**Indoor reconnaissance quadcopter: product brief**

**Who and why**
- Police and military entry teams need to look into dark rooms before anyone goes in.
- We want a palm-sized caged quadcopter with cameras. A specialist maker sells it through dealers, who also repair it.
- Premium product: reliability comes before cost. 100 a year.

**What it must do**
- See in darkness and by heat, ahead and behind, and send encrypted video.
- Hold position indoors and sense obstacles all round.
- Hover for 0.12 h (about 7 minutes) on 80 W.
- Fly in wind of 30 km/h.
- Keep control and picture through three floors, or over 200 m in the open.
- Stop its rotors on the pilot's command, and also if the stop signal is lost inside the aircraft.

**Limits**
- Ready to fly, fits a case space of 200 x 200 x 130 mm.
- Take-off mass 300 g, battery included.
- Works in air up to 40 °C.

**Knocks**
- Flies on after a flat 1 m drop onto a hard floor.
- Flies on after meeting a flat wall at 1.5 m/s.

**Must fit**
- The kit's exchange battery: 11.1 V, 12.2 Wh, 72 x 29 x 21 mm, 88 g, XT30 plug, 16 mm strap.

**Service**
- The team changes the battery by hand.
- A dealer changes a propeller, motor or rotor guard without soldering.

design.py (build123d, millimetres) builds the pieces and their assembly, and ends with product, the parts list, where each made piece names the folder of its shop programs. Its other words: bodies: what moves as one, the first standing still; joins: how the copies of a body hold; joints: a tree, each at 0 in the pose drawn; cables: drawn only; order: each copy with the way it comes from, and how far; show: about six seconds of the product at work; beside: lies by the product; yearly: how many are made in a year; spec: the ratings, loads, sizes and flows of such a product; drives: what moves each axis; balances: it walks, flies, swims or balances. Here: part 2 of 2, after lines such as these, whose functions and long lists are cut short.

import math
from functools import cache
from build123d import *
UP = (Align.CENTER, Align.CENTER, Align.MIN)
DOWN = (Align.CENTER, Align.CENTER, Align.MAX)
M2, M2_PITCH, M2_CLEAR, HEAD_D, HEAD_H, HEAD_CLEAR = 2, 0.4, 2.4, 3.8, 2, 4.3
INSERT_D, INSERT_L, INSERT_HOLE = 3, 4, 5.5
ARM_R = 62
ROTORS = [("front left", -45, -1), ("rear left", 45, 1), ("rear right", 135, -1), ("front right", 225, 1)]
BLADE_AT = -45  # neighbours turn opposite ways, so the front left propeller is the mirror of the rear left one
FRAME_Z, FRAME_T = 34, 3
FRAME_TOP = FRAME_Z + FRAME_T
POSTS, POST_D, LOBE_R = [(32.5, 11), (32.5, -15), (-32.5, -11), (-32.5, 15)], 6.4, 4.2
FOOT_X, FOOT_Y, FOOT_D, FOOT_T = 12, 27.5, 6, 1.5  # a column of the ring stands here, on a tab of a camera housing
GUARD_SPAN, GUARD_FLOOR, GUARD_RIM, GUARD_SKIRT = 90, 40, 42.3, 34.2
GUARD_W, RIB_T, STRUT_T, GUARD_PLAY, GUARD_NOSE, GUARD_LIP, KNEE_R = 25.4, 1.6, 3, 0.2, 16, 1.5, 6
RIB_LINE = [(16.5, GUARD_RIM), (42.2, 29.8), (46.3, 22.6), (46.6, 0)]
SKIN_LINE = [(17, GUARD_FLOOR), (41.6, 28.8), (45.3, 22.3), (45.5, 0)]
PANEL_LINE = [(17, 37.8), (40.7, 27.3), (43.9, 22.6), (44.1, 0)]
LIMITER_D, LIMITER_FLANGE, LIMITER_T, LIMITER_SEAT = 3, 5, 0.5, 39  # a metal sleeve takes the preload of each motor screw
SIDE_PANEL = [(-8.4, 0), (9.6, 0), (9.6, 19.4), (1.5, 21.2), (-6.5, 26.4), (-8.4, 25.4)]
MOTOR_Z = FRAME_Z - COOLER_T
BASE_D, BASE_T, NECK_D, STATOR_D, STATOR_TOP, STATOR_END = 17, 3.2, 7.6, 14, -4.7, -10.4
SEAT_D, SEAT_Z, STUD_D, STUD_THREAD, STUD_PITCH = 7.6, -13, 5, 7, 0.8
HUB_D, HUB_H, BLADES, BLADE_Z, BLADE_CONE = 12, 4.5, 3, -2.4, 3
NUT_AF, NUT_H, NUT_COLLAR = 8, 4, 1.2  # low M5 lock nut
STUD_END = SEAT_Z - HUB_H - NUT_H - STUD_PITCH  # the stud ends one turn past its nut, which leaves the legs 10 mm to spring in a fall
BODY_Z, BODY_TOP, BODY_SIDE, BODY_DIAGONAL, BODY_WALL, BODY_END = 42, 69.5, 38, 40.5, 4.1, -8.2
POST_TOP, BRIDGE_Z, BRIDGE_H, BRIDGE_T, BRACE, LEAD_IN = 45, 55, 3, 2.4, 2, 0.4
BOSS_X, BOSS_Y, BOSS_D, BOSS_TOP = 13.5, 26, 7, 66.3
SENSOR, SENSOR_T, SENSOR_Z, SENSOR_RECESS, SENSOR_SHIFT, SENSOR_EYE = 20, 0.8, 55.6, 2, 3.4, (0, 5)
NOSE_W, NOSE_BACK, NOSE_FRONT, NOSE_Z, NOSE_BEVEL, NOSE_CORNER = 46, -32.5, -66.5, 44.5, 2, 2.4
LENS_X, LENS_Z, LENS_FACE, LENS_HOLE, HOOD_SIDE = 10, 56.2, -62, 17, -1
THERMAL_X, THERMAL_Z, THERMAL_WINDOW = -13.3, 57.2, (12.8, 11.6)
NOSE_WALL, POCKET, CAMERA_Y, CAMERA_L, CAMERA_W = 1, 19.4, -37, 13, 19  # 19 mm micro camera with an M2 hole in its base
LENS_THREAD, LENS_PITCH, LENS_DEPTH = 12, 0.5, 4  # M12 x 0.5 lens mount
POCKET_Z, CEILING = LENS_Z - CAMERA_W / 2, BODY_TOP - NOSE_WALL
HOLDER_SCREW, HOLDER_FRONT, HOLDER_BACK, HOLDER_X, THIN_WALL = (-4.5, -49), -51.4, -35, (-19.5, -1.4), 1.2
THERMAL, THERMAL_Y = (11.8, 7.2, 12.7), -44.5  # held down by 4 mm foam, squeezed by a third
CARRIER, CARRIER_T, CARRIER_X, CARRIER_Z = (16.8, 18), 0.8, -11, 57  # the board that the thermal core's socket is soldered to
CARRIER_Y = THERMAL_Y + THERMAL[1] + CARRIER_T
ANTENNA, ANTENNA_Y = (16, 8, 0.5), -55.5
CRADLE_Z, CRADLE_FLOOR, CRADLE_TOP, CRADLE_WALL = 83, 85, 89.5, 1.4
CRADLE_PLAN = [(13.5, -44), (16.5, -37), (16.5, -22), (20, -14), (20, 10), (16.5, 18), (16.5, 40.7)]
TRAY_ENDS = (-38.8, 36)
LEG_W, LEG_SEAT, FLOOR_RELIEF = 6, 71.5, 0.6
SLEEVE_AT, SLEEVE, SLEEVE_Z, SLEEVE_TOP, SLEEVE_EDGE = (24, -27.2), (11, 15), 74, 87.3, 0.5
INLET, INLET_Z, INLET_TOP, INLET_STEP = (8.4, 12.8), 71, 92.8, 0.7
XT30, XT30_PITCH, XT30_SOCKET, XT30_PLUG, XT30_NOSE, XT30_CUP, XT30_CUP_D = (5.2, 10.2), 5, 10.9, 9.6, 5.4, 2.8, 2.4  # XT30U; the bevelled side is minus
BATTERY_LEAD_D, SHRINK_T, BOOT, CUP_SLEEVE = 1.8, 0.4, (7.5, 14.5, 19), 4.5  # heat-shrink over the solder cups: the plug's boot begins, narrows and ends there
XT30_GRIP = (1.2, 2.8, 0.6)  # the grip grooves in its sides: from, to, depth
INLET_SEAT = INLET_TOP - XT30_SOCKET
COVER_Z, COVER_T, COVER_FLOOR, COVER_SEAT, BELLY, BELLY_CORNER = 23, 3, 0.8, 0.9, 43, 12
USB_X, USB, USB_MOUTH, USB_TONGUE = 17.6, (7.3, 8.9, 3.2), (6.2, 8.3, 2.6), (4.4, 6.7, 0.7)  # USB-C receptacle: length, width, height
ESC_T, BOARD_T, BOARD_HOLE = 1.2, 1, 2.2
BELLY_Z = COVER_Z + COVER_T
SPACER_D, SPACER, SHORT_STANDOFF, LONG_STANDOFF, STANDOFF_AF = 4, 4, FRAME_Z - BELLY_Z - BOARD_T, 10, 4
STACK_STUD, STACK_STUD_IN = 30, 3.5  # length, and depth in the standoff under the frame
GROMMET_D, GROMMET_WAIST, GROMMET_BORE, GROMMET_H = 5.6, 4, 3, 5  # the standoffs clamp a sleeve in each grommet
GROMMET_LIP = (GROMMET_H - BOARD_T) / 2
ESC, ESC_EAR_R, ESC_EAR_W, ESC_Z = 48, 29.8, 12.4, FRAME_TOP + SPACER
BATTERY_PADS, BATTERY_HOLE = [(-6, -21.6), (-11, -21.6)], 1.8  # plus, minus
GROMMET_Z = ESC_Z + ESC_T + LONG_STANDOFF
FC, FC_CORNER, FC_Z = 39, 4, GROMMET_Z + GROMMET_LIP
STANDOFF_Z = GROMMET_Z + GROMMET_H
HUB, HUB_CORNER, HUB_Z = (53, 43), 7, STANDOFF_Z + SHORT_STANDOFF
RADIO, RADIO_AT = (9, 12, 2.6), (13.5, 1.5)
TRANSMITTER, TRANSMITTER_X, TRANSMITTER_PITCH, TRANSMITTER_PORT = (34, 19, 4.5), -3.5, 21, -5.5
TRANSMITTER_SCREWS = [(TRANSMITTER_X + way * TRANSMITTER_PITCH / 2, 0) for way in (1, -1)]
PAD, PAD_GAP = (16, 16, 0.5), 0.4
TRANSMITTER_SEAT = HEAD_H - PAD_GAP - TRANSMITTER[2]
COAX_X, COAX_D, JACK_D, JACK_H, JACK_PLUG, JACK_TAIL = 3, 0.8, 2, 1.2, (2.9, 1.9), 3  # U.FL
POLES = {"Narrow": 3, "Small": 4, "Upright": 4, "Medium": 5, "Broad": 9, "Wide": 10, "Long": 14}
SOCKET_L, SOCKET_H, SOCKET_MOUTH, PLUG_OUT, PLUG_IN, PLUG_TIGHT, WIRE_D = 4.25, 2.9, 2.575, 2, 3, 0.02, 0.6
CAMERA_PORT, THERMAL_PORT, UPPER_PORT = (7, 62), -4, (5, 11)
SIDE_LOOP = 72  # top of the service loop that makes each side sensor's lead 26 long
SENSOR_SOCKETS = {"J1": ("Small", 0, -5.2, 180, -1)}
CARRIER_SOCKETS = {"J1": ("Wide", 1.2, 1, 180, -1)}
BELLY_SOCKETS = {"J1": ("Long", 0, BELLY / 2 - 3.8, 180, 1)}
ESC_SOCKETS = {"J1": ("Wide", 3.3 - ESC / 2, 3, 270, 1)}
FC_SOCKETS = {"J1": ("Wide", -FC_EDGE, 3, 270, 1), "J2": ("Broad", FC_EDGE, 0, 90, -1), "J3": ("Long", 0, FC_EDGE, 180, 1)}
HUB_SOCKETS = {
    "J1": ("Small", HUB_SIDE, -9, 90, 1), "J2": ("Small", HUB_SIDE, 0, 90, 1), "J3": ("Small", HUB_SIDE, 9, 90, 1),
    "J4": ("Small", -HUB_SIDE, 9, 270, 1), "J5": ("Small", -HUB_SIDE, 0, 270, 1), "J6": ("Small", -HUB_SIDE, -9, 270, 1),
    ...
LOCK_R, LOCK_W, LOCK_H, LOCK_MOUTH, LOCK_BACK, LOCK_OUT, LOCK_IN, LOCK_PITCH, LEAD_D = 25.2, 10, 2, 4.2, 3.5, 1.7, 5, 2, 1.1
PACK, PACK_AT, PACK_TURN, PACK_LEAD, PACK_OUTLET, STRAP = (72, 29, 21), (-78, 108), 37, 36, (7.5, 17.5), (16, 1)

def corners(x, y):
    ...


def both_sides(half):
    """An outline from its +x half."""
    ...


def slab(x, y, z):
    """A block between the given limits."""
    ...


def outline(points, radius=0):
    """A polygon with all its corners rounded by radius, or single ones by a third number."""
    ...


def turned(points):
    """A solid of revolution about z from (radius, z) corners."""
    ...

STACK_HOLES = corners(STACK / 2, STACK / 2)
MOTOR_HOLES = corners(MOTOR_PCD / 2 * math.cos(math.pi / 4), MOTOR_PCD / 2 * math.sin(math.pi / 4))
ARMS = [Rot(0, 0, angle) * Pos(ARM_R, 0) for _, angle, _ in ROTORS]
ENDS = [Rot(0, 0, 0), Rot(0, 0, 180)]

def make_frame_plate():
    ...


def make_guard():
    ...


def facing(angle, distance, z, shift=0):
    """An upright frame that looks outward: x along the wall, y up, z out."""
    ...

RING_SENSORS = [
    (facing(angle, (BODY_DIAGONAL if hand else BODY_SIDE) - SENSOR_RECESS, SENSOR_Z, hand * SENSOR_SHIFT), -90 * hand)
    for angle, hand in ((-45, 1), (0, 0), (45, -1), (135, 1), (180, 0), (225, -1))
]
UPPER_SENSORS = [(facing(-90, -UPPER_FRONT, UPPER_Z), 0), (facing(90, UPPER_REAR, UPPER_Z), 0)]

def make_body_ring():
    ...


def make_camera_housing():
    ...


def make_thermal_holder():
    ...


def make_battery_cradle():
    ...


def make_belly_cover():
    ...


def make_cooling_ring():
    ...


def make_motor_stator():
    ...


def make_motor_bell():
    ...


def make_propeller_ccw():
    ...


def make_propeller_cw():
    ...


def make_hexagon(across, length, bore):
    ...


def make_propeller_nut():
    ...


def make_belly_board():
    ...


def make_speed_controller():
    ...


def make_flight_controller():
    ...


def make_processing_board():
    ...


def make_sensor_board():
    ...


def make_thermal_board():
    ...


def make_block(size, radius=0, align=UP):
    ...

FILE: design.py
def make_video_transmitter():
    with BuildPart() as module:
        with Locations((TRANSMITTER_X, 0, -PAD_GAP)):
            add(make_block(TRANSMITTER, 1.5, DOWN))
        with Locations(*TRANSMITTER_SCREWS):
            Cylinder(SPACER_D / 2, PAD_GAP, align=DOWN)
            Cylinder(M2_CLEAR / 2, -TRANSMITTER_SEAT, align=DOWN, mode=Mode.SUBTRACT)
            with Locations((0, 0, TRANSMITTER_SEAT)):
                Cylinder(HEAD_CLEAR / 2, HEAD_H, align=DOWN, mode=Mode.SUBTRACT)
        with Locations(TRANSMITTER_SOCKET):
            add(plug_nose(POLES["Medium"]), mode=Mode.SUBTRACT)
        with Locations(TRANSMITTER_JACK):
            Box(2 * JACK_TAIL, 2 * JACK_TAIL, HEAD_H, align=UP, mode=Mode.SUBTRACT)
            Cylinder(JACK_D / 2, JACK_H, align=UP)
    return module.part


def make_control_radio():
    with BuildPart() as module:
        add(make_block(RADIO, 0.5))
        Cylinder(JACK_D / 2, RADIO[2] + JACK_H, align=UP)
    return module.part


def make_antenna_plug():
    """U.FL; its coax leaves along x."""
    across, high = JACK_PLUG
    with BuildPart() as plug:
        Cylinder(across / 2, high, align=UP)
        add(slab((0, JACK_TAIL), (-COAX_D * 0.75, COAX_D * 0.75), (high - 1.5 * COAX_D, high)))
        Cylinder(JACK_D / 2 - PLUG_TIGHT, JACK_H, align=UP, mode=Mode.SUBTRACT)
    return plug.part


def make_usb_socket():
    """Its mouth faces +x."""
    with BuildPart() as socket:
        for (length, width, height), mode in ((USB, Mode.ADD), (USB_MOUTH, Mode.SUBTRACT)):
            with BuildSketch(Plane.YZ.offset(USB[0] / 2)):
                with Locations((0, USB[2] / 2)):
                    RectangleRounded(width, height, height / 2 - 0.1)
            extrude(amount=-length, mode=mode)
        with Locations((USB[0] / 2 - USB_MOUTH[0], 0, USB[2] / 2)):
            Box(*USB_TONGUE, align=(Align.MIN, Align.CENTER, Align.CENTER))
    return socket.part


def make_camera():
    """The low-light camera, about the middle of its back, looking along -y."""
    with BuildPart() as camera:
        with BuildSketch(Plane.XZ):
            RectangleRounded(CAMERA_W, CAMERA_W, 2)
        extrude(amount=CAMERA_L)
        with BuildSketch(Plane.XZ.offset(CAMERA_L)):
            Circle(7)
        extrude(amount=3)
        with BuildSketch(Plane.XZ.offset(CAMERA_L + 3)):
            Circle(LENS_THREAD / 2)
        extrude(amount=-LENS_DEPTH - 2, mode=Mode.SUBTRACT)
        with Locations((0, -CAMERA_L / 2, -CAMERA_W / 2)):
            Cylinder(M2 / 2, 5, align=UP, mode=Mode.SUBTRACT)
        with Locations(CAMERA_SOCKET):
            add(plug_nose(POLES["Narrow"]), mode=Mode.SUBTRACT)
    return camera.part


def make_camera_lens():
    """An M12 wide-angle lens, along z from the camera's lens mount."""
    length, rim = CAMERA_Y - CAMERA_L - 3 - LENS_FACE - 0.3, LENS_HOLE / 2 - 0.7
    with BuildPart() as lens:
        with BuildSketch(Plane.XZ):
            with BuildLine():
                Polyline((0, length - 1), (0, -LENS_DEPTH), (LENS_THREAD / 2, -LENS_DEPTH), (LENS_THREAD / 2, 3), (rim, 3), (rim, length - 0.4), (rim - 0.4, length), (rim - 1, length), (rim - 2.2, length - 2.6))
                RadiusArc((rim - 2.2, length - 2.6), (0, length - 1), -10.6)
            make_face()
        revolve(axis=Axis.Z)
    return lens.part


def make_thermal_camera():
    """160 x 120 thermal core in its socket, about the middle of its front."""
    with BuildPart() as core:
        Box(*THERMAL, align=(Align.CENTER, Align.MIN, Align.CENTER))
        with BuildSketch(Plane.XZ):
            Circle(3)
        extrude(amount=1)
        with BuildSketch(Plane.XZ.offset(1)):
            Circle(1.2)
        extrude(amount=-0.5, mode=Mode.SUBTRACT)
    return core.part


def make_socket(poles):
    with BuildPart() as socket:
        add(slab((-poles / 2 - 1, poles / 2 + 1), (-SOCKET_MOUTH, SOCKET_L - SOCKET_MOUTH), (0, SOCKET_H)))
        add(plug_nose(poles), mode=Mode.SUBTRACT)
    return socket.part


def plug_nose(poles, tight=0):
    """Its two bevelled lower edges are the key."""
    half = poles / 2 + 0.4 + tight
    with BuildPart() as nose:
        with BuildSketch(Plane.XZ.offset(SOCKET_MOUTH)):
            add(outline(both_sides([(half - 0.5, 0.5), (half, 1), (half, SOCKET_H - 0.5)])))
        extrude(amount=-PLUG_IN)
    return nose.part


def make_plug(poles):
    with BuildPart() as plug:
        add(plug_nose(poles, PLUG_TIGHT))
        add(slab((-poles / 2 - 0.6, poles / 2 + 0.6), (-SOCKET_MOUTH - PLUG_OUT, -SOCKET_MOUTH), (0.3, SOCKET_H - 0.3)))
    return plug.part


def lock_nose(tight=0):
    """Its two bevelled edges are the key."""
    half = LOCK_W / 2 - 1.1 + tight
    with BuildPart() as nose:
        with BuildSketch(Plane.XZ.offset(LOCK_MOUTH)):
            add(outline(both_sides([(half - 0.5, 0.3), (half, 0.8), (half, LOCK_H - 0.3)])))
        extrude(amount=-LOCK_IN)
    return nose.part


def make_motor_socket():
    with BuildPart() as socket:
        add(slab((-LOCK_W / 2, LOCK_W / 2), (-LOCK_MOUTH, LOCK_BACK), (0, LOCK_H)))
        add(lock_nose(), mode=Mode.SUBTRACT)
    return socket.part


def make_motor_plug():
    with BuildPart() as plug:
        add(lock_nose(PLUG_TIGHT))
        add(slab((0.7 - LOCK_W / 2, LOCK_W / 2 - 0.7), (-LOCK_MOUTH - LOCK_OUT, -LOCK_MOUTH), (0.1, LOCK_H - 0.1)))
    return plug.part


def xt30_outline(grow=0):
    """XT30 housing, 5.2 x 10.2, keyed by two bevels."""
    x, y = XT30[0] / 2 + grow, XT30[1] / 2 + grow
    return outline(both_sides([(x, -y), (x, y - 1.4), (x - 1.4, y)]))


def make_battery_socket():
    with BuildPart() as socket:
        with BuildSketch():
            add(xt30_outline())
        extrude(amount=XT30_SOCKET)
        with BuildSketch(Plane.XY.offset(XT30_SOCKET)):
            add(xt30_outline(-0.6))
            with GridLocations(0, XT30_PITCH, 1, 2):
                Circle(1, mode=Mode.SUBTRACT)
        extrude(amount=-XT30_NOSE, mode=Mode.SUBTRACT)
        low, high, deep = XT30_GRIP
        with Locations((XT30[0] / 2, 0, low), (-XT30[0] / 2, 0, low)):
            Box(2 * deep, XT30[1], high - low, align=UP, mode=Mode.SUBTRACT)
        with GridLocations(0, XT30_PITCH, 1, 2):
            Cylinder(XT30_CUP_D / 2, XT30_CUP, align=DOWN)
    return socket.part


def make_battery_plug():
    with BuildPart() as plug:
        with BuildSketch():
            add(xt30_outline(-0.7))
        extrude(amount=XT30_NOSE)
        with BuildSketch(Plane.XY.offset(XT30_NOSE)):
            add(xt30_outline())
        extrude(amount=XT30_PLUG - XT30_NOSE)
        with GridLocations(0, XT30_PITCH, 1, 2):
            Cylinder(XT30_CUP_D / 2, XT30_PLUG + XT30_CUP, align=UP)
            Cylinder(1, XT30_NOSE, align=UP, mode=Mode.SUBTRACT)
    return plug.part


def make_plug_boot():
    """Heat-shrink as shrunk, its hot-melt lining filling the room between the solder cups; it grips the housing and both leads."""
    start, neck, end = BOOT
    lead = BATTERY_LEAD_D + 2 * SHRINK_T
    with BuildPart() as boot:
        with BuildSketch(Plane.XY.offset(start)):
            add(xt30_outline(SHRINK_T))
        extrude(amount=XT30_PLUG + SHRINK_T - start)
        for z, wide in ((XT30_PLUG + SHRINK_T, XT30[0] - 2 * SHRINK_T), (neck, lead), (end, lead)):
            with BuildSketch(Plane.XY.offset(z)):
                SlotCenterToCenter(XT30_PITCH, wide, rotation=90)
        loft(ruled=True)
        with BuildSketch():
            add(xt30_outline(-PLUG_TIGHT))
        extrude(amount=XT30_PLUG, mode=Mode.SUBTRACT)
        with GridLocations(0, XT30_PITCH, 1, 2):
            Cylinder(XT30_CUP_D / 2 - PLUG_TIGHT, XT30_PLUG + XT30_CUP, align=UP, mode=Mode.SUBTRACT)
            Cylinder(BATTERY_LEAD_D / 2, end, align=UP, mode=Mode.SUBTRACT)
    return boot.part


def make_cup_sleeve():
    """Heat-shrink as shrunk over one of the socket's solder cups and its lead."""
    cup, lead = XT30_CUP_D / 2 - PLUG_TIGHT, BATTERY_LEAD_D / 2
    return turned([(cup, 0), (cup + SHRINK_T, 0), (cup + SHRINK_T, -XT30_CUP - SHRINK_T / 2), (lead + SHRINK_T, -XT30_CUP - 2 * SHRINK_T), (lead + SHRINK_T, -CUP_SLEEVE),
                   (lead, -CUP_SLEEVE), (lead, -XT30_CUP), (cup, -XT30_CUP)])


def make_battery():
    with BuildPart() as pack:
        Box(*PACK, align=UP)
        fillet(pack.edges(), 2)
    return pack.part


def make_battery_strap():
    """Stowed round the pack, it lies double on three sides; through the cradle's slots it overlaps by 45."""
    with BuildPart() as strap:
        with BuildSketch(Plane.YZ):
            with Locations((0, (PACK[2] + STRAP[1]) / 2)):
                RectangleRounded(PACK[1] + 4 * STRAP[1], PACK[2] + 3 * STRAP[1], 2 + 2 * STRAP[1])
            with Locations((0, PACK[2] / 2)):
                RectangleRounded(PACK[1], PACK[2], 2, mode=Mode.SUBTRACT)
        extrude(amount=STRAP[0] / 2, both=True)
    return strap.part


# ---------------------------------------------------------------- standard parts

def make_screw(length):
    with BuildPart() as screw:
        add(turned([(0, -length), (M2 / 2 - 0.25, -length), (M2 / 2, 0.25 - length), (M2 / 2, 0), (HEAD_D / 2, 0), (HEAD_D / 2, HEAD_H - 0.2), (HEAD_D / 2 - 0.15, HEAD_H), (0, HEAD_H)]))
        with BuildSketch(Plane.XY.offset(HEAD_H)):
            RegularPolygon(0.75, 6, major_radius=False)
        extrude(amount=-1.1, mode=Mode.SUBTRACT)
    return screw.part


def make_stud(length):
    return turned([(0, -length), (M2 / 2 - 0.25, -length), (M2 / 2, 0.25 - length), (M2 / 2, 0), (0, 0)])


def make_tube(outside, bore, low, high):
    return turned([(bore / 2, low), (outside / 2, low), (outside / 2, high), (bore / 2, high)])


def make_limiter():
    bore, low = BOARD_HOLE / 2, FRAME_TOP - LIMITER_SEAT
    return turned([(bore, low), (LIMITER_D / 2, low), (LIMITER_D / 2, 0), (LIMITER_FLANGE / 2, 0), (LIMITER_FLANGE / 2, LIMITER_T), (bore, LIMITER_T)])


def make_grommet():
    lip, waist, bore, top = GROMMET_D / 2, GROMMET_WAIST / 2, GROMMET_BORE / 2, GROMMET_H
    return turned([(bore, 0), (lip, 0), (lip, GROMMET_LIP), (waist, GROMMET_LIP), (waist, top - GROMMET_LIP), (lip, top - GROMMET_LIP), (lip, top), (bore, top)])


# ---------------------------------------------------------------- places

FLIP = Rot(180, 0, 0)
MOTORS = [arm * Pos(0, 0, MOTOR_Z) for arm in ARMS]
PROPELLERS = [Pos(arm.position) * Pos(0, 0, MOTOR_Z + SEAT_Z) * Rot(0, 0, BLADE_AT) for arm in ARMS]
SENSORS = [face * Rot(0, 0, turn) * Pos(0, 0, -SENSOR_T) for face, turn in RING_SENSORS + UPPER_SENSORS]
CAMERAS = [end * Pos(LENS_X, CAMERA_Y, LENS_Z) for end in ENDS]
CARRIERS = [end * facing(-90, -CARRIER_Y, CARRIER_Z, CARRIER_X) for end in ENDS]
INLET_PLACE = Pos(*SLEEVE_AT, INLET_SEAT) * Rot(0, 0, 180)
PACK_PLACE = Pos(*PACK_AT, STRAP[1]) * Rot(0, 0, PACK_TURN)
PACK_PLUG = PACK_PLACE * Pos(PACK[0] / 2 - PACK_LEAD, PACK[1] / 2 + 9, XT30[0] / 2 + SHRINK_T - STRAP[1]) * Rot(0, 90, 0)
BOARDS = {
    **{f"Sensor board-{k}": (place, SENSOR_T, SENSOR_SOCKETS) for k, place in enumerate(SENSORS, 1)},
    **{f"Thermal board-{k}": (place, CARRIER_T, CARRIER_SOCKETS) for k, place in enumerate(CARRIERS, 1)},
    "Belly board-1": (Pos(0, 0, BELLY_Z), BOARD_T, BELLY_SOCKETS),
    "Speed controller-1": (Pos(0, 0, ESC_Z), ESC_T, ESC_SOCKETS),
    "Flight controller-1": (Pos(0, 0, FC_Z), BOARD_T, FC_SOCKETS),
    "Processing board-1": (Pos(0, 0, HUB_Z), BOARD_T, HUB_SOCKETS),
}


def seat(kind, x, y, turn, side, thickness=0):
    """A socket's place on its board; an upright one stands on its back."""
    place = Pos(x, y, thickness if side > 0 else 0) * Rot(0, 0, turn) * Rot(0, 0 if side > 0 else 180, 0)
    return place * Pos(0, -1, SOCKET_L - SOCKET_MOUTH) * Rot(-90, 0, 0) if kind == "Upright" else place


SOCKETS = {(board, ref): (row[0], place * seat(*row, thickness)) for board, (place, thickness, rows) in BOARDS.items() for ref, row in rows.items()}
MOTOR_SOCKETS = [Rot(0, 0, angle) * Pos(0, 0, ESC_Z) * seat("Motor", LOCK_R, 0, 90, -1) for _, angle, _ in ROTORS]

# The cameras and the transmitter have a socket built in, and both radios an antenna jack
CAMERA_SOCKET = Pos(CAMERA_PORT[0] - LENS_X, -SOCKET_MOUTH, CAMERA_PORT[1] - LENS_Z + SOCKET_H / 2) * FLIP
TRANSMITTER_SOCKET = Pos(TRANSMITTER_X, 0, -PAD_GAP - (TRANSMITTER[2] - SOCKET_H) / 2) * seat("Medium", SOCKET_MOUTH - TRANSMITTER[0] / 2, TRANSMITTER_PORT, 270, -1)
TRANSMITTER_JACK = Pos(COAX_X, 2 - TRANSMITTER[1] / 2, TRANSMITTER_SEAT) * Rot(0, 0, -90) * FLIP
JACKS = [Pos(0, 0, FRAME_Z) * TRANSMITTER_JACK, Pos(*RADIO_AT, HUB_Z + BOARD_T + RADIO[2]) * Rot(0, 0, 180)]
PLUGS = {
    **{key: ("Small" if kind == "Upright" else kind, place) for key, (kind, place) in SOCKETS.items()},
    **{(f"Camera-{k}", "J1"): ("Narrow", place * CAMERA_SOCKET) for k, place in enumerate(CAMERAS, 1)},
    ("Video transmitter-1", "J1"): ("Medium", Pos(0, 0, FRAME_Z) * TRANSMITTER_SOCKET),
}


def of_kind(table, kind):
    return {key: place for key, (own, place) in table.items() if own == kind}


def stack(z):
    return [Pos(x, y, z) for x, y in STACK_HOLES]


# ---------------------------------------------------------------- harness

def cable(points, d=1, finish="black rubber"):
    """A cable along straight runs, joined by bends of a little over three diameters' radius."""
    points = [Vector(p) for p in points]
    ways = [(b - a).normalized() for a, b in zip(points, points[1:])]
    through = [(points[0], ways[0])]
    for corner, before, after in zip(points[1:], ways, ways[1:]):
        reach = 3.05 * d * math.tan(math.radians(before.get_angle(after)) / 2)
        through += [(corner - before * reach, before), (corner + after * reach, after)]
    through.append((points[-1], ways[-1]))
    kept = [now for now, then in zip(through, through[1:]) if (now[0] - then[0]).length > 0.2] + through[-1:]
    return {"d": d, "finish": finish, "through": [["frame", [round(v, 2) for v in p], [round(v, 3) for v in way]] for p, way in kept]}


def tail(board, ref, out=0):
    """Where the cable leaves the plug in that socket, or so far further out."""
    return (PLUGS[board, ref][1] * Pos(0, -SOCKET_MOUTH - PLUG_OUT - out, SOCKET_H / 2)).position


def loom(start, between, end):
    """A wire from each pole of one plug, along the points between, to the same pole of the other."""
    poles, run = POLES[PLUGS[start][0]], [tail(*start), *map(Vector, between), tail(*end)]
    first, last = (Vector(heading(PLUGS[key][1], 1, 0, 0)) for key in (start, end))
    twist = first + last * (1 - first.dot(last))  # where the plugs stand square to each other
    spread = [first, first, twist, *[last] * len(run)][:len(run) - 1] + [last]
    return [cable([p + side * (k - (poles - 1) / 2) for p, side in zip(run, spread)], WIRE_D) for k in range(poles)]

def harness():
    hub, fc, bend = "Processing board-1", "Flight controller-1", 3.2
    cables = []
    # Motor leads: under the arm, up through its slot and into the plug; the slot leaves them their bend while the plug is drawn back
    for arm in ARMS:
        end, level = LOCK_R + LOCK_MOUTH + LOCK_OUT - ARM_R, ESC_Z - LOCK_H / 2
        for k in (-1, 0, 1):
            run = [(-BASE_D / 2, 1.2 * k, MOTOR_Z - BASE_T / 2), (end + 3.4, 1.4 * k, FRAME_Z - 1.8), (end + 3.4, LOCK_PITCH * k, level), (end, LOCK_PITCH * k, level)]
            cables.append(cable([(arm * Pos(p)).position for p in run], LEAD_D, "light grey plastic"))
    poles = ((-XT30_PITCH / 2, "#8c1a14 plastic"), (XT30_PITCH / 2, "black rubber"))
    for (pole, finish), (x, y), (px, py), level in zip(poles, ((24.4, -22.3), (22, -22.8)), BATTERY_PADS, (48.2, 51)):
        start = (INLET_PLACE * Pos(0, pole, -XT30_CUP)).position
        cables.append(cable([start, start - Vector(0, 0, CUP_SLEEVE), (x, y, INLET_Z), (x, y, 63), (x - 1.2, py + 1, level), (px, py, level), (px, py, ESC_Z + ESC_T)], BATTERY_LEAD_D, finish))
    for k, (_, turn) in enumerate(RING_SENSORS, 1):
        sensor, port = (f"Sensor board-{k}", "J1"), (hub, f"J{k}")
        if turn:
            run = [tail(*sensor, bend), tail(*port, bend + 0.6) - Vector(0, 0, 8), tail(*port, bend + 0.6)]
        else:  # a loop over the plug lets a side board be plugged above its slot
            rise, turn = tail(*sensor, SIDE_LOOP - tail(*sensor).Z), tail(*port, 1.9)
            run = [rise, Vector(turn.X, turn.Y, SIDE_LOOP), turn]
        cables += loom(sensor, run, port)
    for k, end in enumerate(ENDS, 1):
        here = lambda *points: [(end * Pos(*p)).position for p in points]
        # A loop under the cradle's floor lets the cradle be lifted 40 before it is unplugged
        sensor, (x, y), high = (f"Sensor board-{k + 6}", "J1"), UPPER_PORT, CRADLE_Z - 1.5
        run = [tail(*sensor, high - tail(*sensor).Z), *here((-x, 2, high), (-x, 2, high - 4), (-x, -y, high - 4))]
        cables += loom(sensor, run, (hub, f"J{k + 6}"))
        # The cameras' leads dip between the board's edge and the bridge, which gives their plugs the slack to go in
        edge, low, (x, z) = -HUB[1] / 2 - 3.4, BRIDGE_Z + BRIDGE_H + 1.5, CAMERA_PORT
        run = here((x, edge, tail(hub, "J9").Z), (x, edge, low), (x, edge - 4.2, low), (x, NOSE_BACK + 0.8, z))
        cables += loom((hub, f"J{k + 8}"), run, (f"Camera-{k}", "J1"))
        carrier, x = (f"Thermal board-{k}", "J1"), THERMAL_PORT
        over = tail(*carrier, 2.2)
        run = [*here((x, edge, tail(hub, "J11").Z), (x, edge, low), (x - 1, edge - 4.6, low), (x - 3.5, NOSE_BACK + 1.5, over.Z)), over]
        cables += loom((hub, f"J{k + 10}"), run, carrier)
    for start, end, out in ((("Speed controller-1", "J1"), (fc, "J1"), bend), (("Belly board-1", "J1"), (fc, "J3"), bend - 0.5), ((hub, "J13"), (fc, "J2"), bend)):
        turn = tail(*start, out)
        cables += loom(start, [turn, Vector(turn.X, turn.Y, tail(*end).Z)], end)
    transmitter = ("Video transmitter-1", "J1")
    cables += loom((hub, "J14"), [tail(hub, "J14", bend), tail(*transmitter, bend)], transmitter)
    # Each antenna's coax runs back over its camera: the front one down through the frame, the rear one to the radio
    under, on_top = ((jack * Pos(JACK_TAIL, 0, JACK_PLUG[1] - COAX_D * 0.75)).position for jack in JACKS)
    x, over, behind = COAX_X, CEILING - ANTENNA[2] - COAX_D / 2, (ESC / 2 + BOSS_Y) / 2
    for end, run in zip(ENDS, ([under, (x, 9 - behind, under.Z), (x, -behind, under.Z + 9), (x, -behind, over)],
                               [on_top, (-x, on_top.Y, on_top.Z), (-x, behind, on_top.Z), (-x, behind + 5, over)])):
        cables.append(cable([*run, (end * Pos(x, ANTENNA_Y + 2, over)).position], COAX_D))
    for y, finish in poles:
        side, high = PACK_OUTLET[0] - y, PACK_OUTLET[1]
        start, end = PACK_PLACE * Pos(PACK[0] / 2, side, high), PACK_PLUG * Pos(0, y, XT30_PLUG + XT30_CUP)
        out = PACK_PLACE * Pos(PACK[0] / 2 + 9 + y, side, high), PACK_PLUG * Pos(0, y, PACK_LEAD + 9 + y)
        cables.append(cable([start.position, out[0].position, out[1].position, end.position], BATTERY_LEAD_D, finish))
    return cables


# ---------------------------------------------------------------- order of assembly

def copies(piece, first, last=None):
    return [f"{piece}-{k}" for k in range(first, (last or first) + 1)]


def put(names, way=None, travel=30):
    return {"put": names, "from": [round(v, 3) for v in way], "travel": travel} if way else {"put": names}


def group(name, *steps):
    return {"group": name, "steps": list(steps)}


def connector(key, part):
    """The name of the socket or plug at that reference."""
    table = SOCKETS if part == "socket" else PLUGS
    kind = table[key][0]
    return f"{kind} {part}-{list(of_kind(table, kind)).index(key) + 1}"


def heading(place, x, y, z):
    return tuple((place * Pos(x, y, z)).position - place.position)


def fitted(board):
    """Steps that solder a board's sockets on."""
    place, _, rows = BOARDS[board]
    return [put([board]), *[put([connector((board, ref), "socket")], heading(place, 0, 0, row[-1]), 6) for ref, row in rows.items()]]


def plugged(board, *numbers):
    """Steps that push the plugs into a board's sockets J1, J2 and so on."""
    keys = [(board, f"J{number}") for number in numbers]
    return [put([connector(key, "plug")], heading(PLUGS[key][1], 0, -1, 0), 4) for key in keys]


def rotor_pieces(k):
    hand = "CCW" if ROTORS[k - 1][2] > 0 else "CW"
    return [f"Motor bell-{k}", f"Propeller lock nut-{k}", f"Propeller {hand}-{(k + 1) // 2}"]


def order():
    above, below, hub = (0, 0, 1), (0, 0, -1), "Processing board-1"
    steps = [
        put(["Frame plate-1"]),
        group("transmitter", put(["Video transmitter-1"]), put(["Thermal pad-1"], above)),
        put(["@transmitter"], below), put(copies("Transmitter screw, thread lock", 1, 2), below),
    ]
    for k in range(1, len(ROTORS) + 1):
        steps += [
            group(f"motor {k}", put([f"Motor stator-{k}", f"Motor bell-{k}"]), put([f"Cooling ring-{k}"], above)),
            put([f"Guard-{k}"], above, 60), put(copies("Guard sleeve", 4 * k - 3, 4 * k), above),
            put([f"@motor {k}"], below), put(copies("Motor screw, thread lock", 4 * k - 3, 4 * k), above),
        ]
    steps += [
        *[group(f"post {k}", put([f"Short standoff-{k}"]), put([f"Stack stud, thread lock-{k}"], above)) for k in range(1, 5)],
        *[put([f"@post {k}"], below) for k in range(1, 5)], put(copies("Spacer", 1, 4), above),
        # The battery socket's two leads are soldered to it and to this board on the bench
        group("speed controller", *fitted("Speed controller-1"), put(copies("Motor socket", 1, 4), below, 6)),
        put(["@speed controller"], above), put(copies("Long standoff", 1, 4), above), *plugged("Speed controller-1", 1),
        *[put([f"Motor plug-{k}"], heading(arm, 1, 0, 0), LOCK_IN + 1) for k, arm in enumerate(ARMS, 1)],
        group("flight controller", *fitted("Flight controller-1"), put(copies("Grommet", 1, 4), above, 10), put(copies("Grommet sleeve", 1, 4), above, 10)),
        put(["@flight controller"], above), put(copies("Short standoff", 5, 8), above), *plugged("Flight controller-1", 1, 2, 3),
        group("processing board", *fitted(hub), put(["Control radio-1"], above)),
        put(["@processing board"], above), put(copies("Board screw, thread lock", 1, 4), above),
        # The six sensor leads go in while the board stands free, and the empty ring is lowered round their loose ends
        *plugged(hub, 13, 14, 1, 2, 3, 4, 5, 6), *plugged("Video transmitter-1", 1),
        group("ring", put(["Body ring-1"]), put(copies("Insert", 1, 4) + copies("Insert", 9, 12), below), put(copies("Insert", 5, 8), above)),
        put(["@ring"], above, 40), put(copies("Body screw, thread lock", 1, 4), below),
        # Each sensor board is plugged above its slot, and then pushed down into it
        *[group(f"sensor {k}", *fitted(f"Sensor board-{k}"), *plugged(f"Sensor board-{k}", 1)) for k in range(1, len(SENSORS) + 1)],
        *[put([f"@sensor {k}"], above, 25) for k in range(1, len(RING_SENSORS) + 1)],
    ]
    for k, end in enumerate(ENDS, 1):
        inward = heading(end, 0, 1, 0)
        steps += [
            group(f"core {k}", *fitted(f"Thermal board-{k}"), put([f"Thermal camera-{k}"], heading(end, 0, -1, 0)), *plugged(f"Thermal board-{k}", 1)),
            group(f"thermal {k}", put([f"Thermal holder-{k}"]), put([f"Insert-{12 + k}"], above), put([f"@core {k}"], above), put([f"Foam pad-{k}"], above)),
            group(f"optics {k}", put([f"Camera housing-{k}"]), {"put": [f"Antenna-{k}"], "path": [[0, 0, -4], [45 * v for v in inward]]},
                  put([f"Camera-{k}", f"Camera lens-{k}"], inward, 45), put([f"Camera screw, nylon patch-{k}"], below), *plugged(f"Camera-{k}", 1),
                  put([f"@thermal {k}"], inward), put([f"Holder screw, thread lock-{k}"], above)),
            put([f"@optics {k}"], heading(end, 0, -1, 0), 40),
        ]
    steps += [
        # The housings' leads are plugged once the housings are on: from above, and the front coax from below
        put(copies("Body screw, thread lock", 5, 8), below), *plugged(hub, 9, 10, 11, 12), put(["Antenna plug-1"], below, 6), put(["Antenna plug-2"], above, 6),
        group("cradle", put(["Battery cradle-1"]), put(["@sensor 7"], below), put(["@sensor 8"], below)),
        *plugged(hub, 7, 8), put(["@cradle"], above), put(copies("Cradle screw, thread lock", 1, 4), above),
        group("inlet", put(["Battery socket-1"]), put(copies("Cup sleeve", 1, 2), below, 10)), put(["@inlet"], (0, 1, 0), 14),
        group("belly board", *fitted("Belly board-1"), put(["USB socket-1"], above, 6)),
        put(["@belly board"], below), put(["Belly cover-1"], below), put(copies("Belly screw, thread lock", 1, 4), below), *plugged("Belly board-1", 1),
        put(copies("Propeller CW", 1, 2) + copies("Propeller CCW", 1, 2), below), put(copies("Propeller lock nut", 1, 4), below),
        group("pack", put(["Battery-1"]), put(["Battery strap-1"], heading(PACK_PLACE, -1, 0, 0), 50)), put(["@pack"], above),
        group("pack's plug", put(["Battery plug-1"]), put(["Plug boot-1"], heading(PACK_PLUG, 0, 0, 1), 15)), put(["@pack's plug"], above),
    ]
    return steps


def joins():
    # The inserts are melted in with a hot tip, and hold by their knurl
    found = [[f"Insert-{k}", host, "press"] for k, host in enumerate(["Body ring-1"] * 12 + copies("Thermal holder", 1, 2), 1)]
    found += [[f"Sensor board-{k}", host, "snap"] for k, host in enumerate(["Body ring-1"] * len(RING_SENSORS) + ["Battery cradle-1"] * len(UPPER_SENSORS), 1)]
    # The heat-shrink is shrunk on, and grips all round
    found += [["Plug boot-1", "Battery plug-1", "press"], *[[sleeve, "Battery socket-1", "press"] for sleeve in copies("Cup sleeve", 1, 2)]]
    found += [[connector(key, "socket"), key[0], "solder"] for key in SOCKETS]
    found += [[connector(key, "plug"), connector(key, "socket") if key in SOCKETS else key[0], "press"] for key in PLUGS]
    for k in range(1, len(ROTORS) + 1):
        found += [[f"Motor socket-{k}", "Speed controller-1", "solder"], [f"Motor plug-{k}", f"Motor socket-{k}", "press"]]
    for k in range(1, len(ENDS) + 1):  # the lens is locked with a drop of lacquer once it is focused
        found += [[f"Antenna-{k}", f"Camera housing-{k}", "glue"], [f"Camera lens-{k}", f"Camera-{k}", "glue"],
                  [f"Thermal camera-{k}", f"Thermal board-{k}", "solder"], [f"Foam pad-{k}", f"Thermal camera-{k}", "glue"]]
    return found + [["Thermal pad-1", "Video transmitter-1", "glue"], ["Antenna plug-1", "Video transmitter-1", "press"], ["Antenna plug-2", "Control radio-1", "press"],
                    ["Control radio-1", "Processing board-1", "solder"], ["USB socket-1", "Belly board-1", "solder"], ["Battery socket-1", "Battery cradle-1", "snap"]]


def tapped(d, pitch, start, end):
    return {"male": False, "d": d, "pitch": pitch, "from": list(start), "to": list(end)}


if __name__ == "__main__":
    guard, housing, holder, sensor = make_guard(), make_camera_housing(), make_thermal_holder(), make_sensor_board()
    cooler, stator, bell, nut = make_cooling_ring(), make_motor_stator(), make_motor_bell(), make_propeller_nut()
    ccw, cw = make_propeller_ccw(), make_propeller_cw()
    camera, lens, thermal, antenna = make_camera(), make_camera_lens(), make_thermal_camera(), make_block(ANTENNA, 1, DOWN)
    carrier, foam = make_thermal_board(), make_block((THERMAL[0], THERMAL[1], BOSS_TOP - THERMAL_Z - THERMAL[2] / 2), 0.5)
    screw = {length: make_screw(length) for length in (4, 6, 8, 10)}
    insert, grommet, limiter = make_tube(INSERT_D, M2, -INSERT_L, 0), make_grommet(), make_limiter()
    spacer, sleeve, stud = make_tube(SPACER_D, BOARD_HOLE, 0, SPACER), make_tube(GROMMET_BORE, BOARD_HOLE, 0, GROMMET_H), make_stud(STACK_STUD)
    short_standoff, long_standoff = (make_hexagon(STANDOFF_AF, length, M2) for length in (SHORT_STANDOFF, LONG_STANDOFF))
    socket, plug = ({kind: make(poles) for kind, poles in POLES.items()} for make in (make_socket, make_plug))
    motor_socket, motor_plug, antenna_plug, cup_sleeve = make_motor_socket(), make_motor_plug(), make_antenna_plug(), make_cup_sleeve()
    assembly = Compound(children=[
        Pos(0, 0, FRAME_Z) * make_frame_plate(),  # Frame plate-1
        Pos(0, 0, 0) * make_body_ring(),  # Body ring-1
        Pos(0, 0, 0) * make_battery_cradle(),  # Battery cradle-1
        Pos(0, 0, COVER_Z) * make_belly_cover(),  # Belly cover-1
        *[arm * guard for arm in ARMS],  # Guard
        *[motor * cooler for motor in MOTORS],  # Cooling ring
        *[motor * stator for motor in MOTORS],  # Motor stator
        *[motor * bell for motor in MOTORS],  # Motor bell
        *[place * cw for place in PROPELLERS[0::2]],  # Propeller CW
        *[place * ccw for place in PROPELLERS[1::2]],  # Propeller CCW
        *[place * Pos(0, 0, -HUB_H) * FLIP * nut for place in PROPELLERS],  # Propeller lock nut
        *[arm * Pos(x, y, LIMITER_SEAT) * limiter for arm in ARMS for x, y in MOTOR_HOLES],  # Guard sleeve
        *[arm * Pos(x, y, LIMITER_SEAT + LIMITER_T) * screw[10] for arm in ARMS for x, y in MOTOR_HOLES],  # Motor screw, thread lock
        *[end * housing for end in ENDS],  # Camera housing
        *[end * holder for end in ENDS],  # Thermal holder
        *[place * camera for place in CAMERAS],  # Camera
        *[end * Pos(LENS_X, CAMERA_Y - CAMERA_L - 3, LENS_Z) * Rot(90, 0, 0) * lens for end in ENDS],  # Camera lens
        *[end * Pos(THERMAL_X, THERMAL_Y, THERMAL_Z) * thermal for end in ENDS],  # Thermal camera
        *[place * carrier for place in CARRIERS],  # Thermal board
        *[end * Pos(THERMAL_X, THERMAL_Y + THERMAL[1] / 2, THERMAL_Z + THERMAL[2] / 2) * foam for end in ENDS],  # Foam pad
        *[end * Pos(LENS_X, ANTENNA_Y, CEILING) * antenna for end in ENDS],  # Antenna
        *[end * Pos(*HOLDER_SCREW, BODY_TOP) * screw[6] for end in ENDS],  # Holder screw, thread lock
        *[end * Pos(LENS_X, CAMERA_Y - CAMERA_L / 2, NOSE_Z) * FLIP * screw[6] for end in ENDS],  # Camera screw, nylon patch
        *[Pos(x, y, FRAME_TOP) * FLIP * insert for x, y in POSTS],  # Insert
        *[Pos(x, y, BOSS_TOP) * insert for x, y in corners(BOSS_X, BOSS_Y)],  # Insert
        *[Pos(x, y, FRAME_TOP + FOOT_T) * FLIP * insert for x, y in corners(FOOT_X, FOOT_Y)],  # Insert
        *[end * Pos(*HOLDER_SCREW, CEILING) * insert for end in ENDS],  # Insert
        *[Pos(x, y, FRAME_Z) * FLIP * screw[8] for x, y in POSTS + corners(FOOT_X, FOOT_Y)],  # Body screw, thread lock
        *[Pos(x, y, LEG_SEAT) * screw[10] for x, y in corners(BOSS_X, BOSS_Y)],  # Cradle screw, thread lock
        *[place * sensor for place in SENSORS],  # Sensor board
        Pos(0, 0, BELLY_Z) * make_belly_board(),  # Belly board-1
        Pos(0, 0, ESC_Z) * make_speed_controller(),  # Speed controller-1
        Pos(0, 0, FC_Z) * make_flight_controller(),  # Flight controller-1
        Pos(0, 0, HUB_Z) * make_processing_board(),  # Processing board-1
        Pos(TRANSMITTER_X, 0, FRAME_Z) * make_block(PAD, 1, DOWN),  # Thermal pad-1
        Pos(0, 0, FRAME_Z) * make_video_transmitter(),  # Video transmitter-1
        Pos(*RADIO_AT, HUB_Z + BOARD_T) * make_control_radio(),  # Control radio-1
        *[Pos(x, y, FRAME_Z + TRANSMITTER_SEAT) * FLIP * screw[6] for x, y in TRANSMITTER_SCREWS],  # Transmitter screw, thread lock
        *[place * FLIP * screw[6] for place in stack(COVER_Z + COVER_SEAT)],  # Belly screw, thread lock
        *[place * short_standoff for place in stack(BELLY_Z + BOARD_T) + stack(STANDOFF_Z)],  # Short standoff
        *[place * stud for place in stack(FRAME_Z - STACK_STUD_IN + STACK_STUD)],  # Stack stud, thread lock
        *[place * spacer for place in stack(FRAME_TOP)],  # Spacer
        *[place * long_standoff for place in stack(ESC_Z + ESC_T)],  # Long standoff
        *[place * grommet for place in stack(GROMMET_Z)],  # Grommet
        *[place * sleeve for place in stack(GROMMET_Z)],  # Grommet sleeve
        *[place * screw[4] for place in stack(HUB_Z + BOARD_T)],  # Board screw, thread lock
        *[place * socket["Narrow"] for place in of_kind(SOCKETS, "Narrow").values()],  # Narrow socket
        *[place * socket["Small"] for place in of_kind(SOCKETS, "Small").values()],  # Small socket
        *[place * socket["Upright"] for place in of_kind(SOCKETS, "Upright").values()],  # Upright socket
        *[place * socket["Medium"] for place in of_kind(SOCKETS, "Medium").values()],  # Medium socket
        *[place * socket["Broad"] for place in of_kind(SOCKETS, "Broad").values()],  # Broad socket
        *[place * socket["Wide"] for place in of_kind(SOCKETS, "Wide").values()],  # Wide socket
        *[place * socket["Long"] for place in of_kind(SOCKETS, "Long").values()],  # Long socket
        *[place * plug["Narrow"] for place in of_kind(PLUGS, "Narrow").values()],  # Narrow plug
        *[place * plug["Small"] for place in of_kind(PLUGS, "Small").values()],  # Small plug
        *[place * plug["Medium"] for place in of_kind(PLUGS, "Medium").values()],  # Medium plug
        *[place * plug["Broad"] for place in of_kind(PLUGS, "Broad").values()],  # Broad plug
        *[place * plug["Wide"] for place in of_kind(PLUGS, "Wide").values()],  # Wide plug
        *[place * plug["Long"] for place in of_kind(PLUGS, "Long").values()],  # Long plug
        *[place * motor_socket for place in MOTOR_SOCKETS],  # Motor socket
        *[place * motor_plug for place in MOTOR_SOCKETS],  # Motor plug
        *[place * antenna_plug for place in JACKS],  # Antenna plug
        Pos(USB_X, 0, BELLY_Z + BOARD_T) * make_usb_socket(),  # USB socket-1
        INLET_PLACE * make_battery_socket(),  # Battery socket-1
        *[INLET_PLACE * Pos(0, way * XT30_PITCH / 2) * cup_sleeve for way in (-1, 1)],  # Cup sleeve
        PACK_PLACE * make_battery(),  # Battery-1
        PACK_PLACE * make_battery_strap(),  # Battery strap-1
        PACK_PLUG * make_battery_plug(),  # Battery plug-1
        PACK_PLUG * make_plug_boot(),  # Plug boot-1
    ])

NYLON, CREAM = "#38393c plastic", "#dfe3b4 plastic"
MOTOR = "brushless outrunner motor 1404, 3800 Kv, 11.1 V 7 A, balanced, M5 propeller stud, 24 AWG leads"
CAMERA = "low-light micro camera 19 mm with M12 lens, 5 V 0.6 W"
LIGHT = {"material": "aluminium 7075-T6", "finish": "aluminium"}  # screws that hold only a board or a camera
TURNS = 1440
GUARD_LOADS = [  # newtons, turn from the arm, direction, radius, height; friction holds a landing foot in
    (30, 0, (-1, 0, 0), *SKIN_LINE[2]), (30, 0, (-1, 0, 0), RIB_LINE[-1][0], GUARD_LIP / 2),
    (90, GUARD_SPAN / 2 - 2, (-1, 0, 0), RIB_LINE[2][0], SIDE_PANEL[2][1]), (145, 0, (-0.29, 0, 0.96), PANEL_LINE[-1][0], 0),
]

product = {
    "name": "Indoor reconnaissance quadcopter drone",
    "yearly": 100,
    "pieces": {
        "Frame plate": {"folder": "frame_plate", "material": "aluminium 7075-T6", "finish": "#303134 aluminium"},
        "Body ring": {"folder": "body_ring", "material": "PA12", "finish": NYLON},
        "Battery cradle": {"folder": "battery_cradle", "material": "PA12", "finish": NYLON},
        "Belly cover": {"folder": "belly_cover", "material": "PA12", "finish": NYLON},
        "Guard": {"folder": "guard", "material": "PA12", "finish": NYLON},
        "Camera housing": {"folder": "camera_housing", "material": "PA12", "finish": NYLON},
        "Thermal holder": {"folder": "thermal_holder", "material": "PA12", "finish": "black plastic"},
        "Cooling ring": {"folder": "cooling_ring", "material": "aluminium 6061-T6", "finish": "#c9cacc aluminium"},
        "Sensor board": {"folder": "sensor_board", "material": "FR4", "finish": "black plastic"},
        "Thermal board": {"folder": "thermal_board", "material": "FR4", "finish": "black plastic"},
        "Belly board": {"folder": "belly_board", "material": "FR4", "finish": "green plastic"},
        "Speed controller": {"folder": "speed_controller", "material": "FR4", "finish": "black plastic"},
        "Flight controller": {"folder": "flight_controller", "material": "FR4", "finish": "black plastic"},
        "Processing board": {"folder": "processing_board", "material": "FR4", "finish": "#8d9468 plastic"},
        "Motor stator": {"bought": MOTOR, "material": "aluminium", "finish": "#3c3d40 aluminium", "grams": 5.8,
                         "threads": [tapped(M2, M2_PITCH, (x, y, 0), (x, y, -BASE_T)) for x, y in MOTOR_HOLES]},
        "Motor bell": {"bought": MOTOR, "material": "steel", "finish": "#3c3d40 steel", "grams": 5.2,
                       "threads": [{"male": True, "d": STUD_D, "pitch": STUD_PITCH, "from": [0, 0, STUD_END], "to": [0, 0, STUD_END + STUD_THREAD]}]},
        "Propeller CW": {"bought": "propeller 3 x 1.5 inch, three blades, clockwise", "material": "PC", "finish": "#2a2b2e plastic", "grams": 1.4},
        "Propeller CCW": {"bought": "propeller 3 x 1.5 inch, three blades, anticlockwise", "material": "PC", "finish": "#2a2b2e plastic", "grams": 1.4},
        "Propeller lock nut": {"bought": "low-profile nylon-insert lock nut M5, 4 high, aluminium", "material": "aluminium", "finish": "#2a2b2e aluminium", "grams": 0.4,
                               "threads": [tapped(STUD_D, STUD_PITCH, (0, 0, 0), (0, 0, NUT_H))]},
        "Camera": {"bought": CAMERA, "material": "ABS", "finish": "black plastic", "grams": 4,
                   "threads": [tapped(M2, M2_PITCH, (0, -CAMERA_L / 2, -CAMERA_W / 2), (0, -CAMERA_L / 2, 5 - CAMERA_W / 2)),
                               tapped(LENS_THREAD, LENS_PITCH, (0, -CAMERA_L - 3, 0), (0, LENS_DEPTH - CAMERA_L - 1, 0))]},
        "Camera lens": {"bought": CAMERA, "material": "glass", "finish": "#85858f chrome", "grams": 2,
                        "threads": [{"male": True, "d": LENS_THREAD, "pitch": LENS_PITCH, "from": [0, 0, -LENS_DEPTH], "to": [0, 0, 2]}]},
        "Thermal camera": {"bought": "thermal camera core 160 x 120 in its 32-pin socket, 2.8 V and 1.2 V, 0.15 W", "material": "ABS", "finish": "black plastic", "grams": 1.5},
        "Foam pad": {"bought": "self-adhesive foam pad 12 x 7 x 4", "material": "foam", "finish": "black foam", "grams": 0.03},
        "Antenna": {"bought": "self-adhesive flexible antenna 16 x 8 with coax", "material": "PET", "finish": "black plastic", "grams": 0.5},
        "Video transmitter": {"bought": "encrypted COFDM video transmitter module, 12 V 2.5 W", "material": "aluminium", "finish": "#2c2d30 aluminium", "grams": 7},
        "Thermal pad": {"bought": "self-adhesive thermal pad 16 x 16 x 0.5", "material": "silicone", "finish": "grey rubber", "grams": 0.3},
        "Control radio": {"bought": "control and telemetry radio module 2.4 GHz, 3.3 V 0.3 W", "material": "FR4", "finish": CREAM, "grams": 0.8},
        "Narrow socket": {"bought": "JST SH socket SM03B-SRSS-TB", "material": "PA6", "finish": CREAM, "grams": 0.06},
        "Narrow plug": {"bought": "JST SH plug SHR-03V-S", "material": "PA6", "finish": CREAM, "grams": 0.04},
        "Small socket": {"bought": "JST SH socket SM04B-SRSS-TB", "material": "PA6", "finish": CREAM, "grams": 0.07},
        "Small plug": {"bought": "JST SH plug SHR-04V-S", "material": "PA6", "finish": CREAM, "grams": 0.05},
        "Upright socket": {"bought": "JST SH socket BM04B-SRSS-TB", "material": "PA6", "finish": CREAM, "grams": 0.07},
        "Medium socket": {"bought": "JST SH socket SM05B-SRSS-TB", "material": "PA6", "finish": CREAM, "grams": 0.08},
        "Medium plug": {"bought": "JST SH plug SHR-05V-S", "material": "PA6", "finish": CREAM, "grams": 0.06},
        "Broad socket": {"bought": "JST SH socket SM09B-SRSS-TB", "material": "PA6", "finish": CREAM, "grams": 0.14},
        "Broad plug": {"bought": "JST SH plug SHR-09V-S", "material": "PA6", "finish": CREAM, "grams": 0.09},
        "Wide socket": {"bought": "JST SH socket SM10B-SRSS-TB", "material": "PA6", "finish": CREAM, "grams": 0.15},
        "Wide plug": {"bought": "JST SH plug SHR-10V-S", "material": "PA6", "finish": CREAM, "grams": 0.1},
        "Long socket": {"bought": "JST SH socket SM14B-SRSS-TB", "material": "PA6", "finish": CREAM, "grams": 0.2},
        "Long plug": {"bought": "JST SH plug SHR-14V-S", "material": "PA6", "finish": CREAM, "grams": 0.14},
        "Motor socket": {"bought": "Molex Pico-Lock 2.0 socket, 3 poles, 6.5 A", "material": "PA6", "finish": "black plastic", "grams": 0.15},
        "Motor plug": {"bought": "Molex Pico-Lock 2.0 plug, 3 poles, 6.5 A", "material": "PA6", "finish": "black plastic", "grams": 0.12},
        "Antenna plug": {"bought": "U.FL plug", "material": "brass", "finish": "gold", "grams": 0.05},
        "USB socket": {"bought": "USB-C socket USB4105", "material": "stainless steel 304", "finish": "stainless steel", "grams": 0.6},
        "Battery socket": {"bought": "XT30U-M socket, 15 A, 30 A peak", "material": "PA6", "finish": "black plastic", "grams": 1},
        "Battery plug": {"bought": "XT30U-F plug, 15 A, 30 A peak", "material": "PA6", "finish": "black plastic", "grams": 1},
        "Plug boot": {"bought": "adhesive-lined heat-shrink tube 12 mm, 4:1, 12 long", "material": "LDPE", "finish": "black plastic", "grams": 0.25},
        "Cup sleeve": {"bought": "adhesive-lined heat-shrink tube 3.2 mm, 3:1, 5 long", "material": "LDPE", "finish": "black plastic", "grams": 0.02},
        "Battery": {"bought": "lithium-polymer battery pack 3S 11.1 V 1.1 Ah 12.2 Wh 45C with protection board and thermistor", "material": "PP", "finish": "#232427 plastic", "grams": 88},  # pouch cells in a sleeve
        "Battery strap": {"bought": "hook-and-loop battery strap 16 x 180, non-slip", "material": "fabric", "finish": "black fabric", "grams": 1.5},
        "Motor screw, thread lock": {"bought": "ISO4762 M2x10", "finish": "stainless steel"},
        "Holder screw, thread lock": {"bought": "ISO4762 M2x6", **LIGHT},
        "Camera screw, nylon patch": {"bought": "ISO4762 M2x6", **LIGHT},
        "Body screw, thread lock": {"bought": "ISO4762 M2x8", "finish": "stainless steel"},
        "Cradle screw, thread lock": {"bought": "ISO4762 M2x10", "finish": "stainless steel"},
        "Transmitter screw, thread lock": {"bought": "ISO4762 M2x6", **LIGHT},
        "Belly screw, thread lock": {"bought": "ISO4762 M2x6", **LIGHT},
        "Stack stud, thread lock": {"bought": "ROD M2x30", **LIGHT},
        "Board screw, thread lock": {"bought": "ISO4762 M2x4", **LIGHT},
        "Insert": {"bought": "INSERT M2x4"},
        "Guard sleeve": {"bought": "flanged aluminium compression limiter 3 x 2.2 x 2, flange 5", "material": "aluminium", "finish": "#2c2d30 aluminium", "grams": 0.04},
        "Spacer": {"bought": "aluminium spacer 4 x 2.2 x 4", "material": "aluminium", "finish": "#2c2d30 aluminium", "grams": 0.09},
        "Short standoff": {"bought": "aluminium hexagon standoff M2 x 7", "material": "aluminium", "finish": "#2c2d30 aluminium", "grams": 0.21,
                           "threads": [tapped(M2, M2_PITCH, (0, 0, 0), (0, 0, SHORT_STANDOFF))]},
        "Long standoff": {"bought": "aluminium hexagon standoff M2 x 10", "material": "aluminium", "finish": "#2c2d30 aluminium", "grams": 0.3,
                          "threads": [tapped(M2, M2_PITCH, (0, 0, 0), (0, 0, LONG_STANDOFF))]},
        "Grommet": {"bought": "silicone damping grommet M3", "material": "silicone", "finish": "black rubber", "grams": 0.08},
        "Grommet sleeve": {"bought": "aluminium spacer 3 x 2.2 x 5", "material": "aluminium", "finish": "aluminium", "grams": 0.04},
    },
    "bodies": {"frame": ["Frame plate-1"], **{f"{name} rotor": rotor_pieces(k) for k, (name, _, _) in enumerate(ROTORS, 1)}},
    "joins": joins(),
    "joints": [{"name": f"{name} propeller", "type": "hinge", "on": "frame", "moves": f"{name} rotor", "at": list(motor.position), "axis": [0, 0, 1]} for (name, _, _), motor in zip(ROTORS, MOTORS)],
    "drives": [{"joint": f"{name} propeller", "by": [f"Motor stator-{k}", f"Motor bell-{k}"], "rated": 0.008, "peak": 0.015, "speed": 192000} for k, (name, _, _) in enumerate(ROTORS, 1)],
    "balances": True,
    "beside": ["Battery-1", "Battery strap-1", "Battery plug-1", "Plug boot-1"],
    # Rails
    #   VBAT 11.1 V, 25 A peak: pack, XT30 plug and socket, 18 AWG leads, the speed controller's 1 milliohm shunt. Pulling the plug cuts everything.
    #   Fused VBAT, 2 A: fuse F1 on the speed controller; flight controller and video transmitter, 0.8 A together.
    #   5 V, 2 A: step-down converter on the flight controller; cameras and the 3.3 V regulators of that board and the processing board.
    #   3.3 V: 0.6 A on the flight controller, with the belly board; 1 A on the processing board, with the sensors; 0.15 A on the speed controller.
    #   2.8 V and 1.2 V, 0.3 A each: regulators on each thermal board, from the processing board's 3.3 V.
    # Loads; every loom joins like-numbered poles
    #   Motors 1 to 4: speed controller J2 to J5, three 24 AWG leads each; position from back-EMF, no brake or encoder.
    #   Speed controller: flight controller J1. Flow camera, rangefinder, lamps, USB socket and boot button of the belly board: flight controller J3.
    #   Obstacle sensors 1 to 8: processing board J1 to J8, 4 poles. Cameras: J9, J10, 3 poles. Thermal boards: J11, J12, 10 poles. Video transmitter: J14, 5 poles.
    #   Processing board and control radio: J13 to flight controller J2, 9 poles. Antennas: a coax each from transmitter and radio.
    #   Stop: the motors run only while the flight controller drives RUN high. On the pilot's stop, on overcurrent, while it starts, or with
    #   the wire broken, a pull-down holds the four motor controllers in reset, and 24 more hold all transistors off. On a lost link it lands first.
    "cables": harness(),
    "order": order(),
    "show": [
        {"move": {f"{name} propeller": hand * TURNS / 4 for name, _, hand in ROTORS}, "seconds": 1.5},
        {"move": {f"{name} propeller": hand * 2 * TURNS for name, _, hand in ROTORS}, "seconds": 4.5, "steady": True},
    ],
    # The loads: the pack on its cradle, and a foot, in the 1 m drop, which uses all of the legs' spring on a floor with grip;
    # a wall against a guard's wing at 1.5 m/s; a bump on a guard's knee and foot
    "spec": {"grams": 300, "volts": 11.1, "watts": 80, "run_hours": 0.12, "drop_mm": 1000,
             "loads": [{"on": "Battery cradle-1", "newtons": 350, "way": [0, 0, -1]},
                       {"on": "Battery cradle-1", "newtons": 180, "way": [1, 0, 0], "at": [CRADLE_PLAN[-1][0], BOSS_Y, CRADLE_FLOOR]},
                       {"on": "Battery cradle-1", "newtons": 180, "way": [0, -1, 0], "at": [0, TRAY_ENDS[0], CRADLE_FLOOR]},
                       *[{"on": f"Guard-{k}", "newtons": newtons, "way": list(heading(arm * Rot(0, 0, turn), *way)), "at": list((arm * Rot(0, 0, turn) * Pos(r, 0, z)).position)}
                         for k, (arm, (newtons, turn, way, r, z)) in enumerate(zip(ARMS, GUARD_LOADS), 1)]]},
}
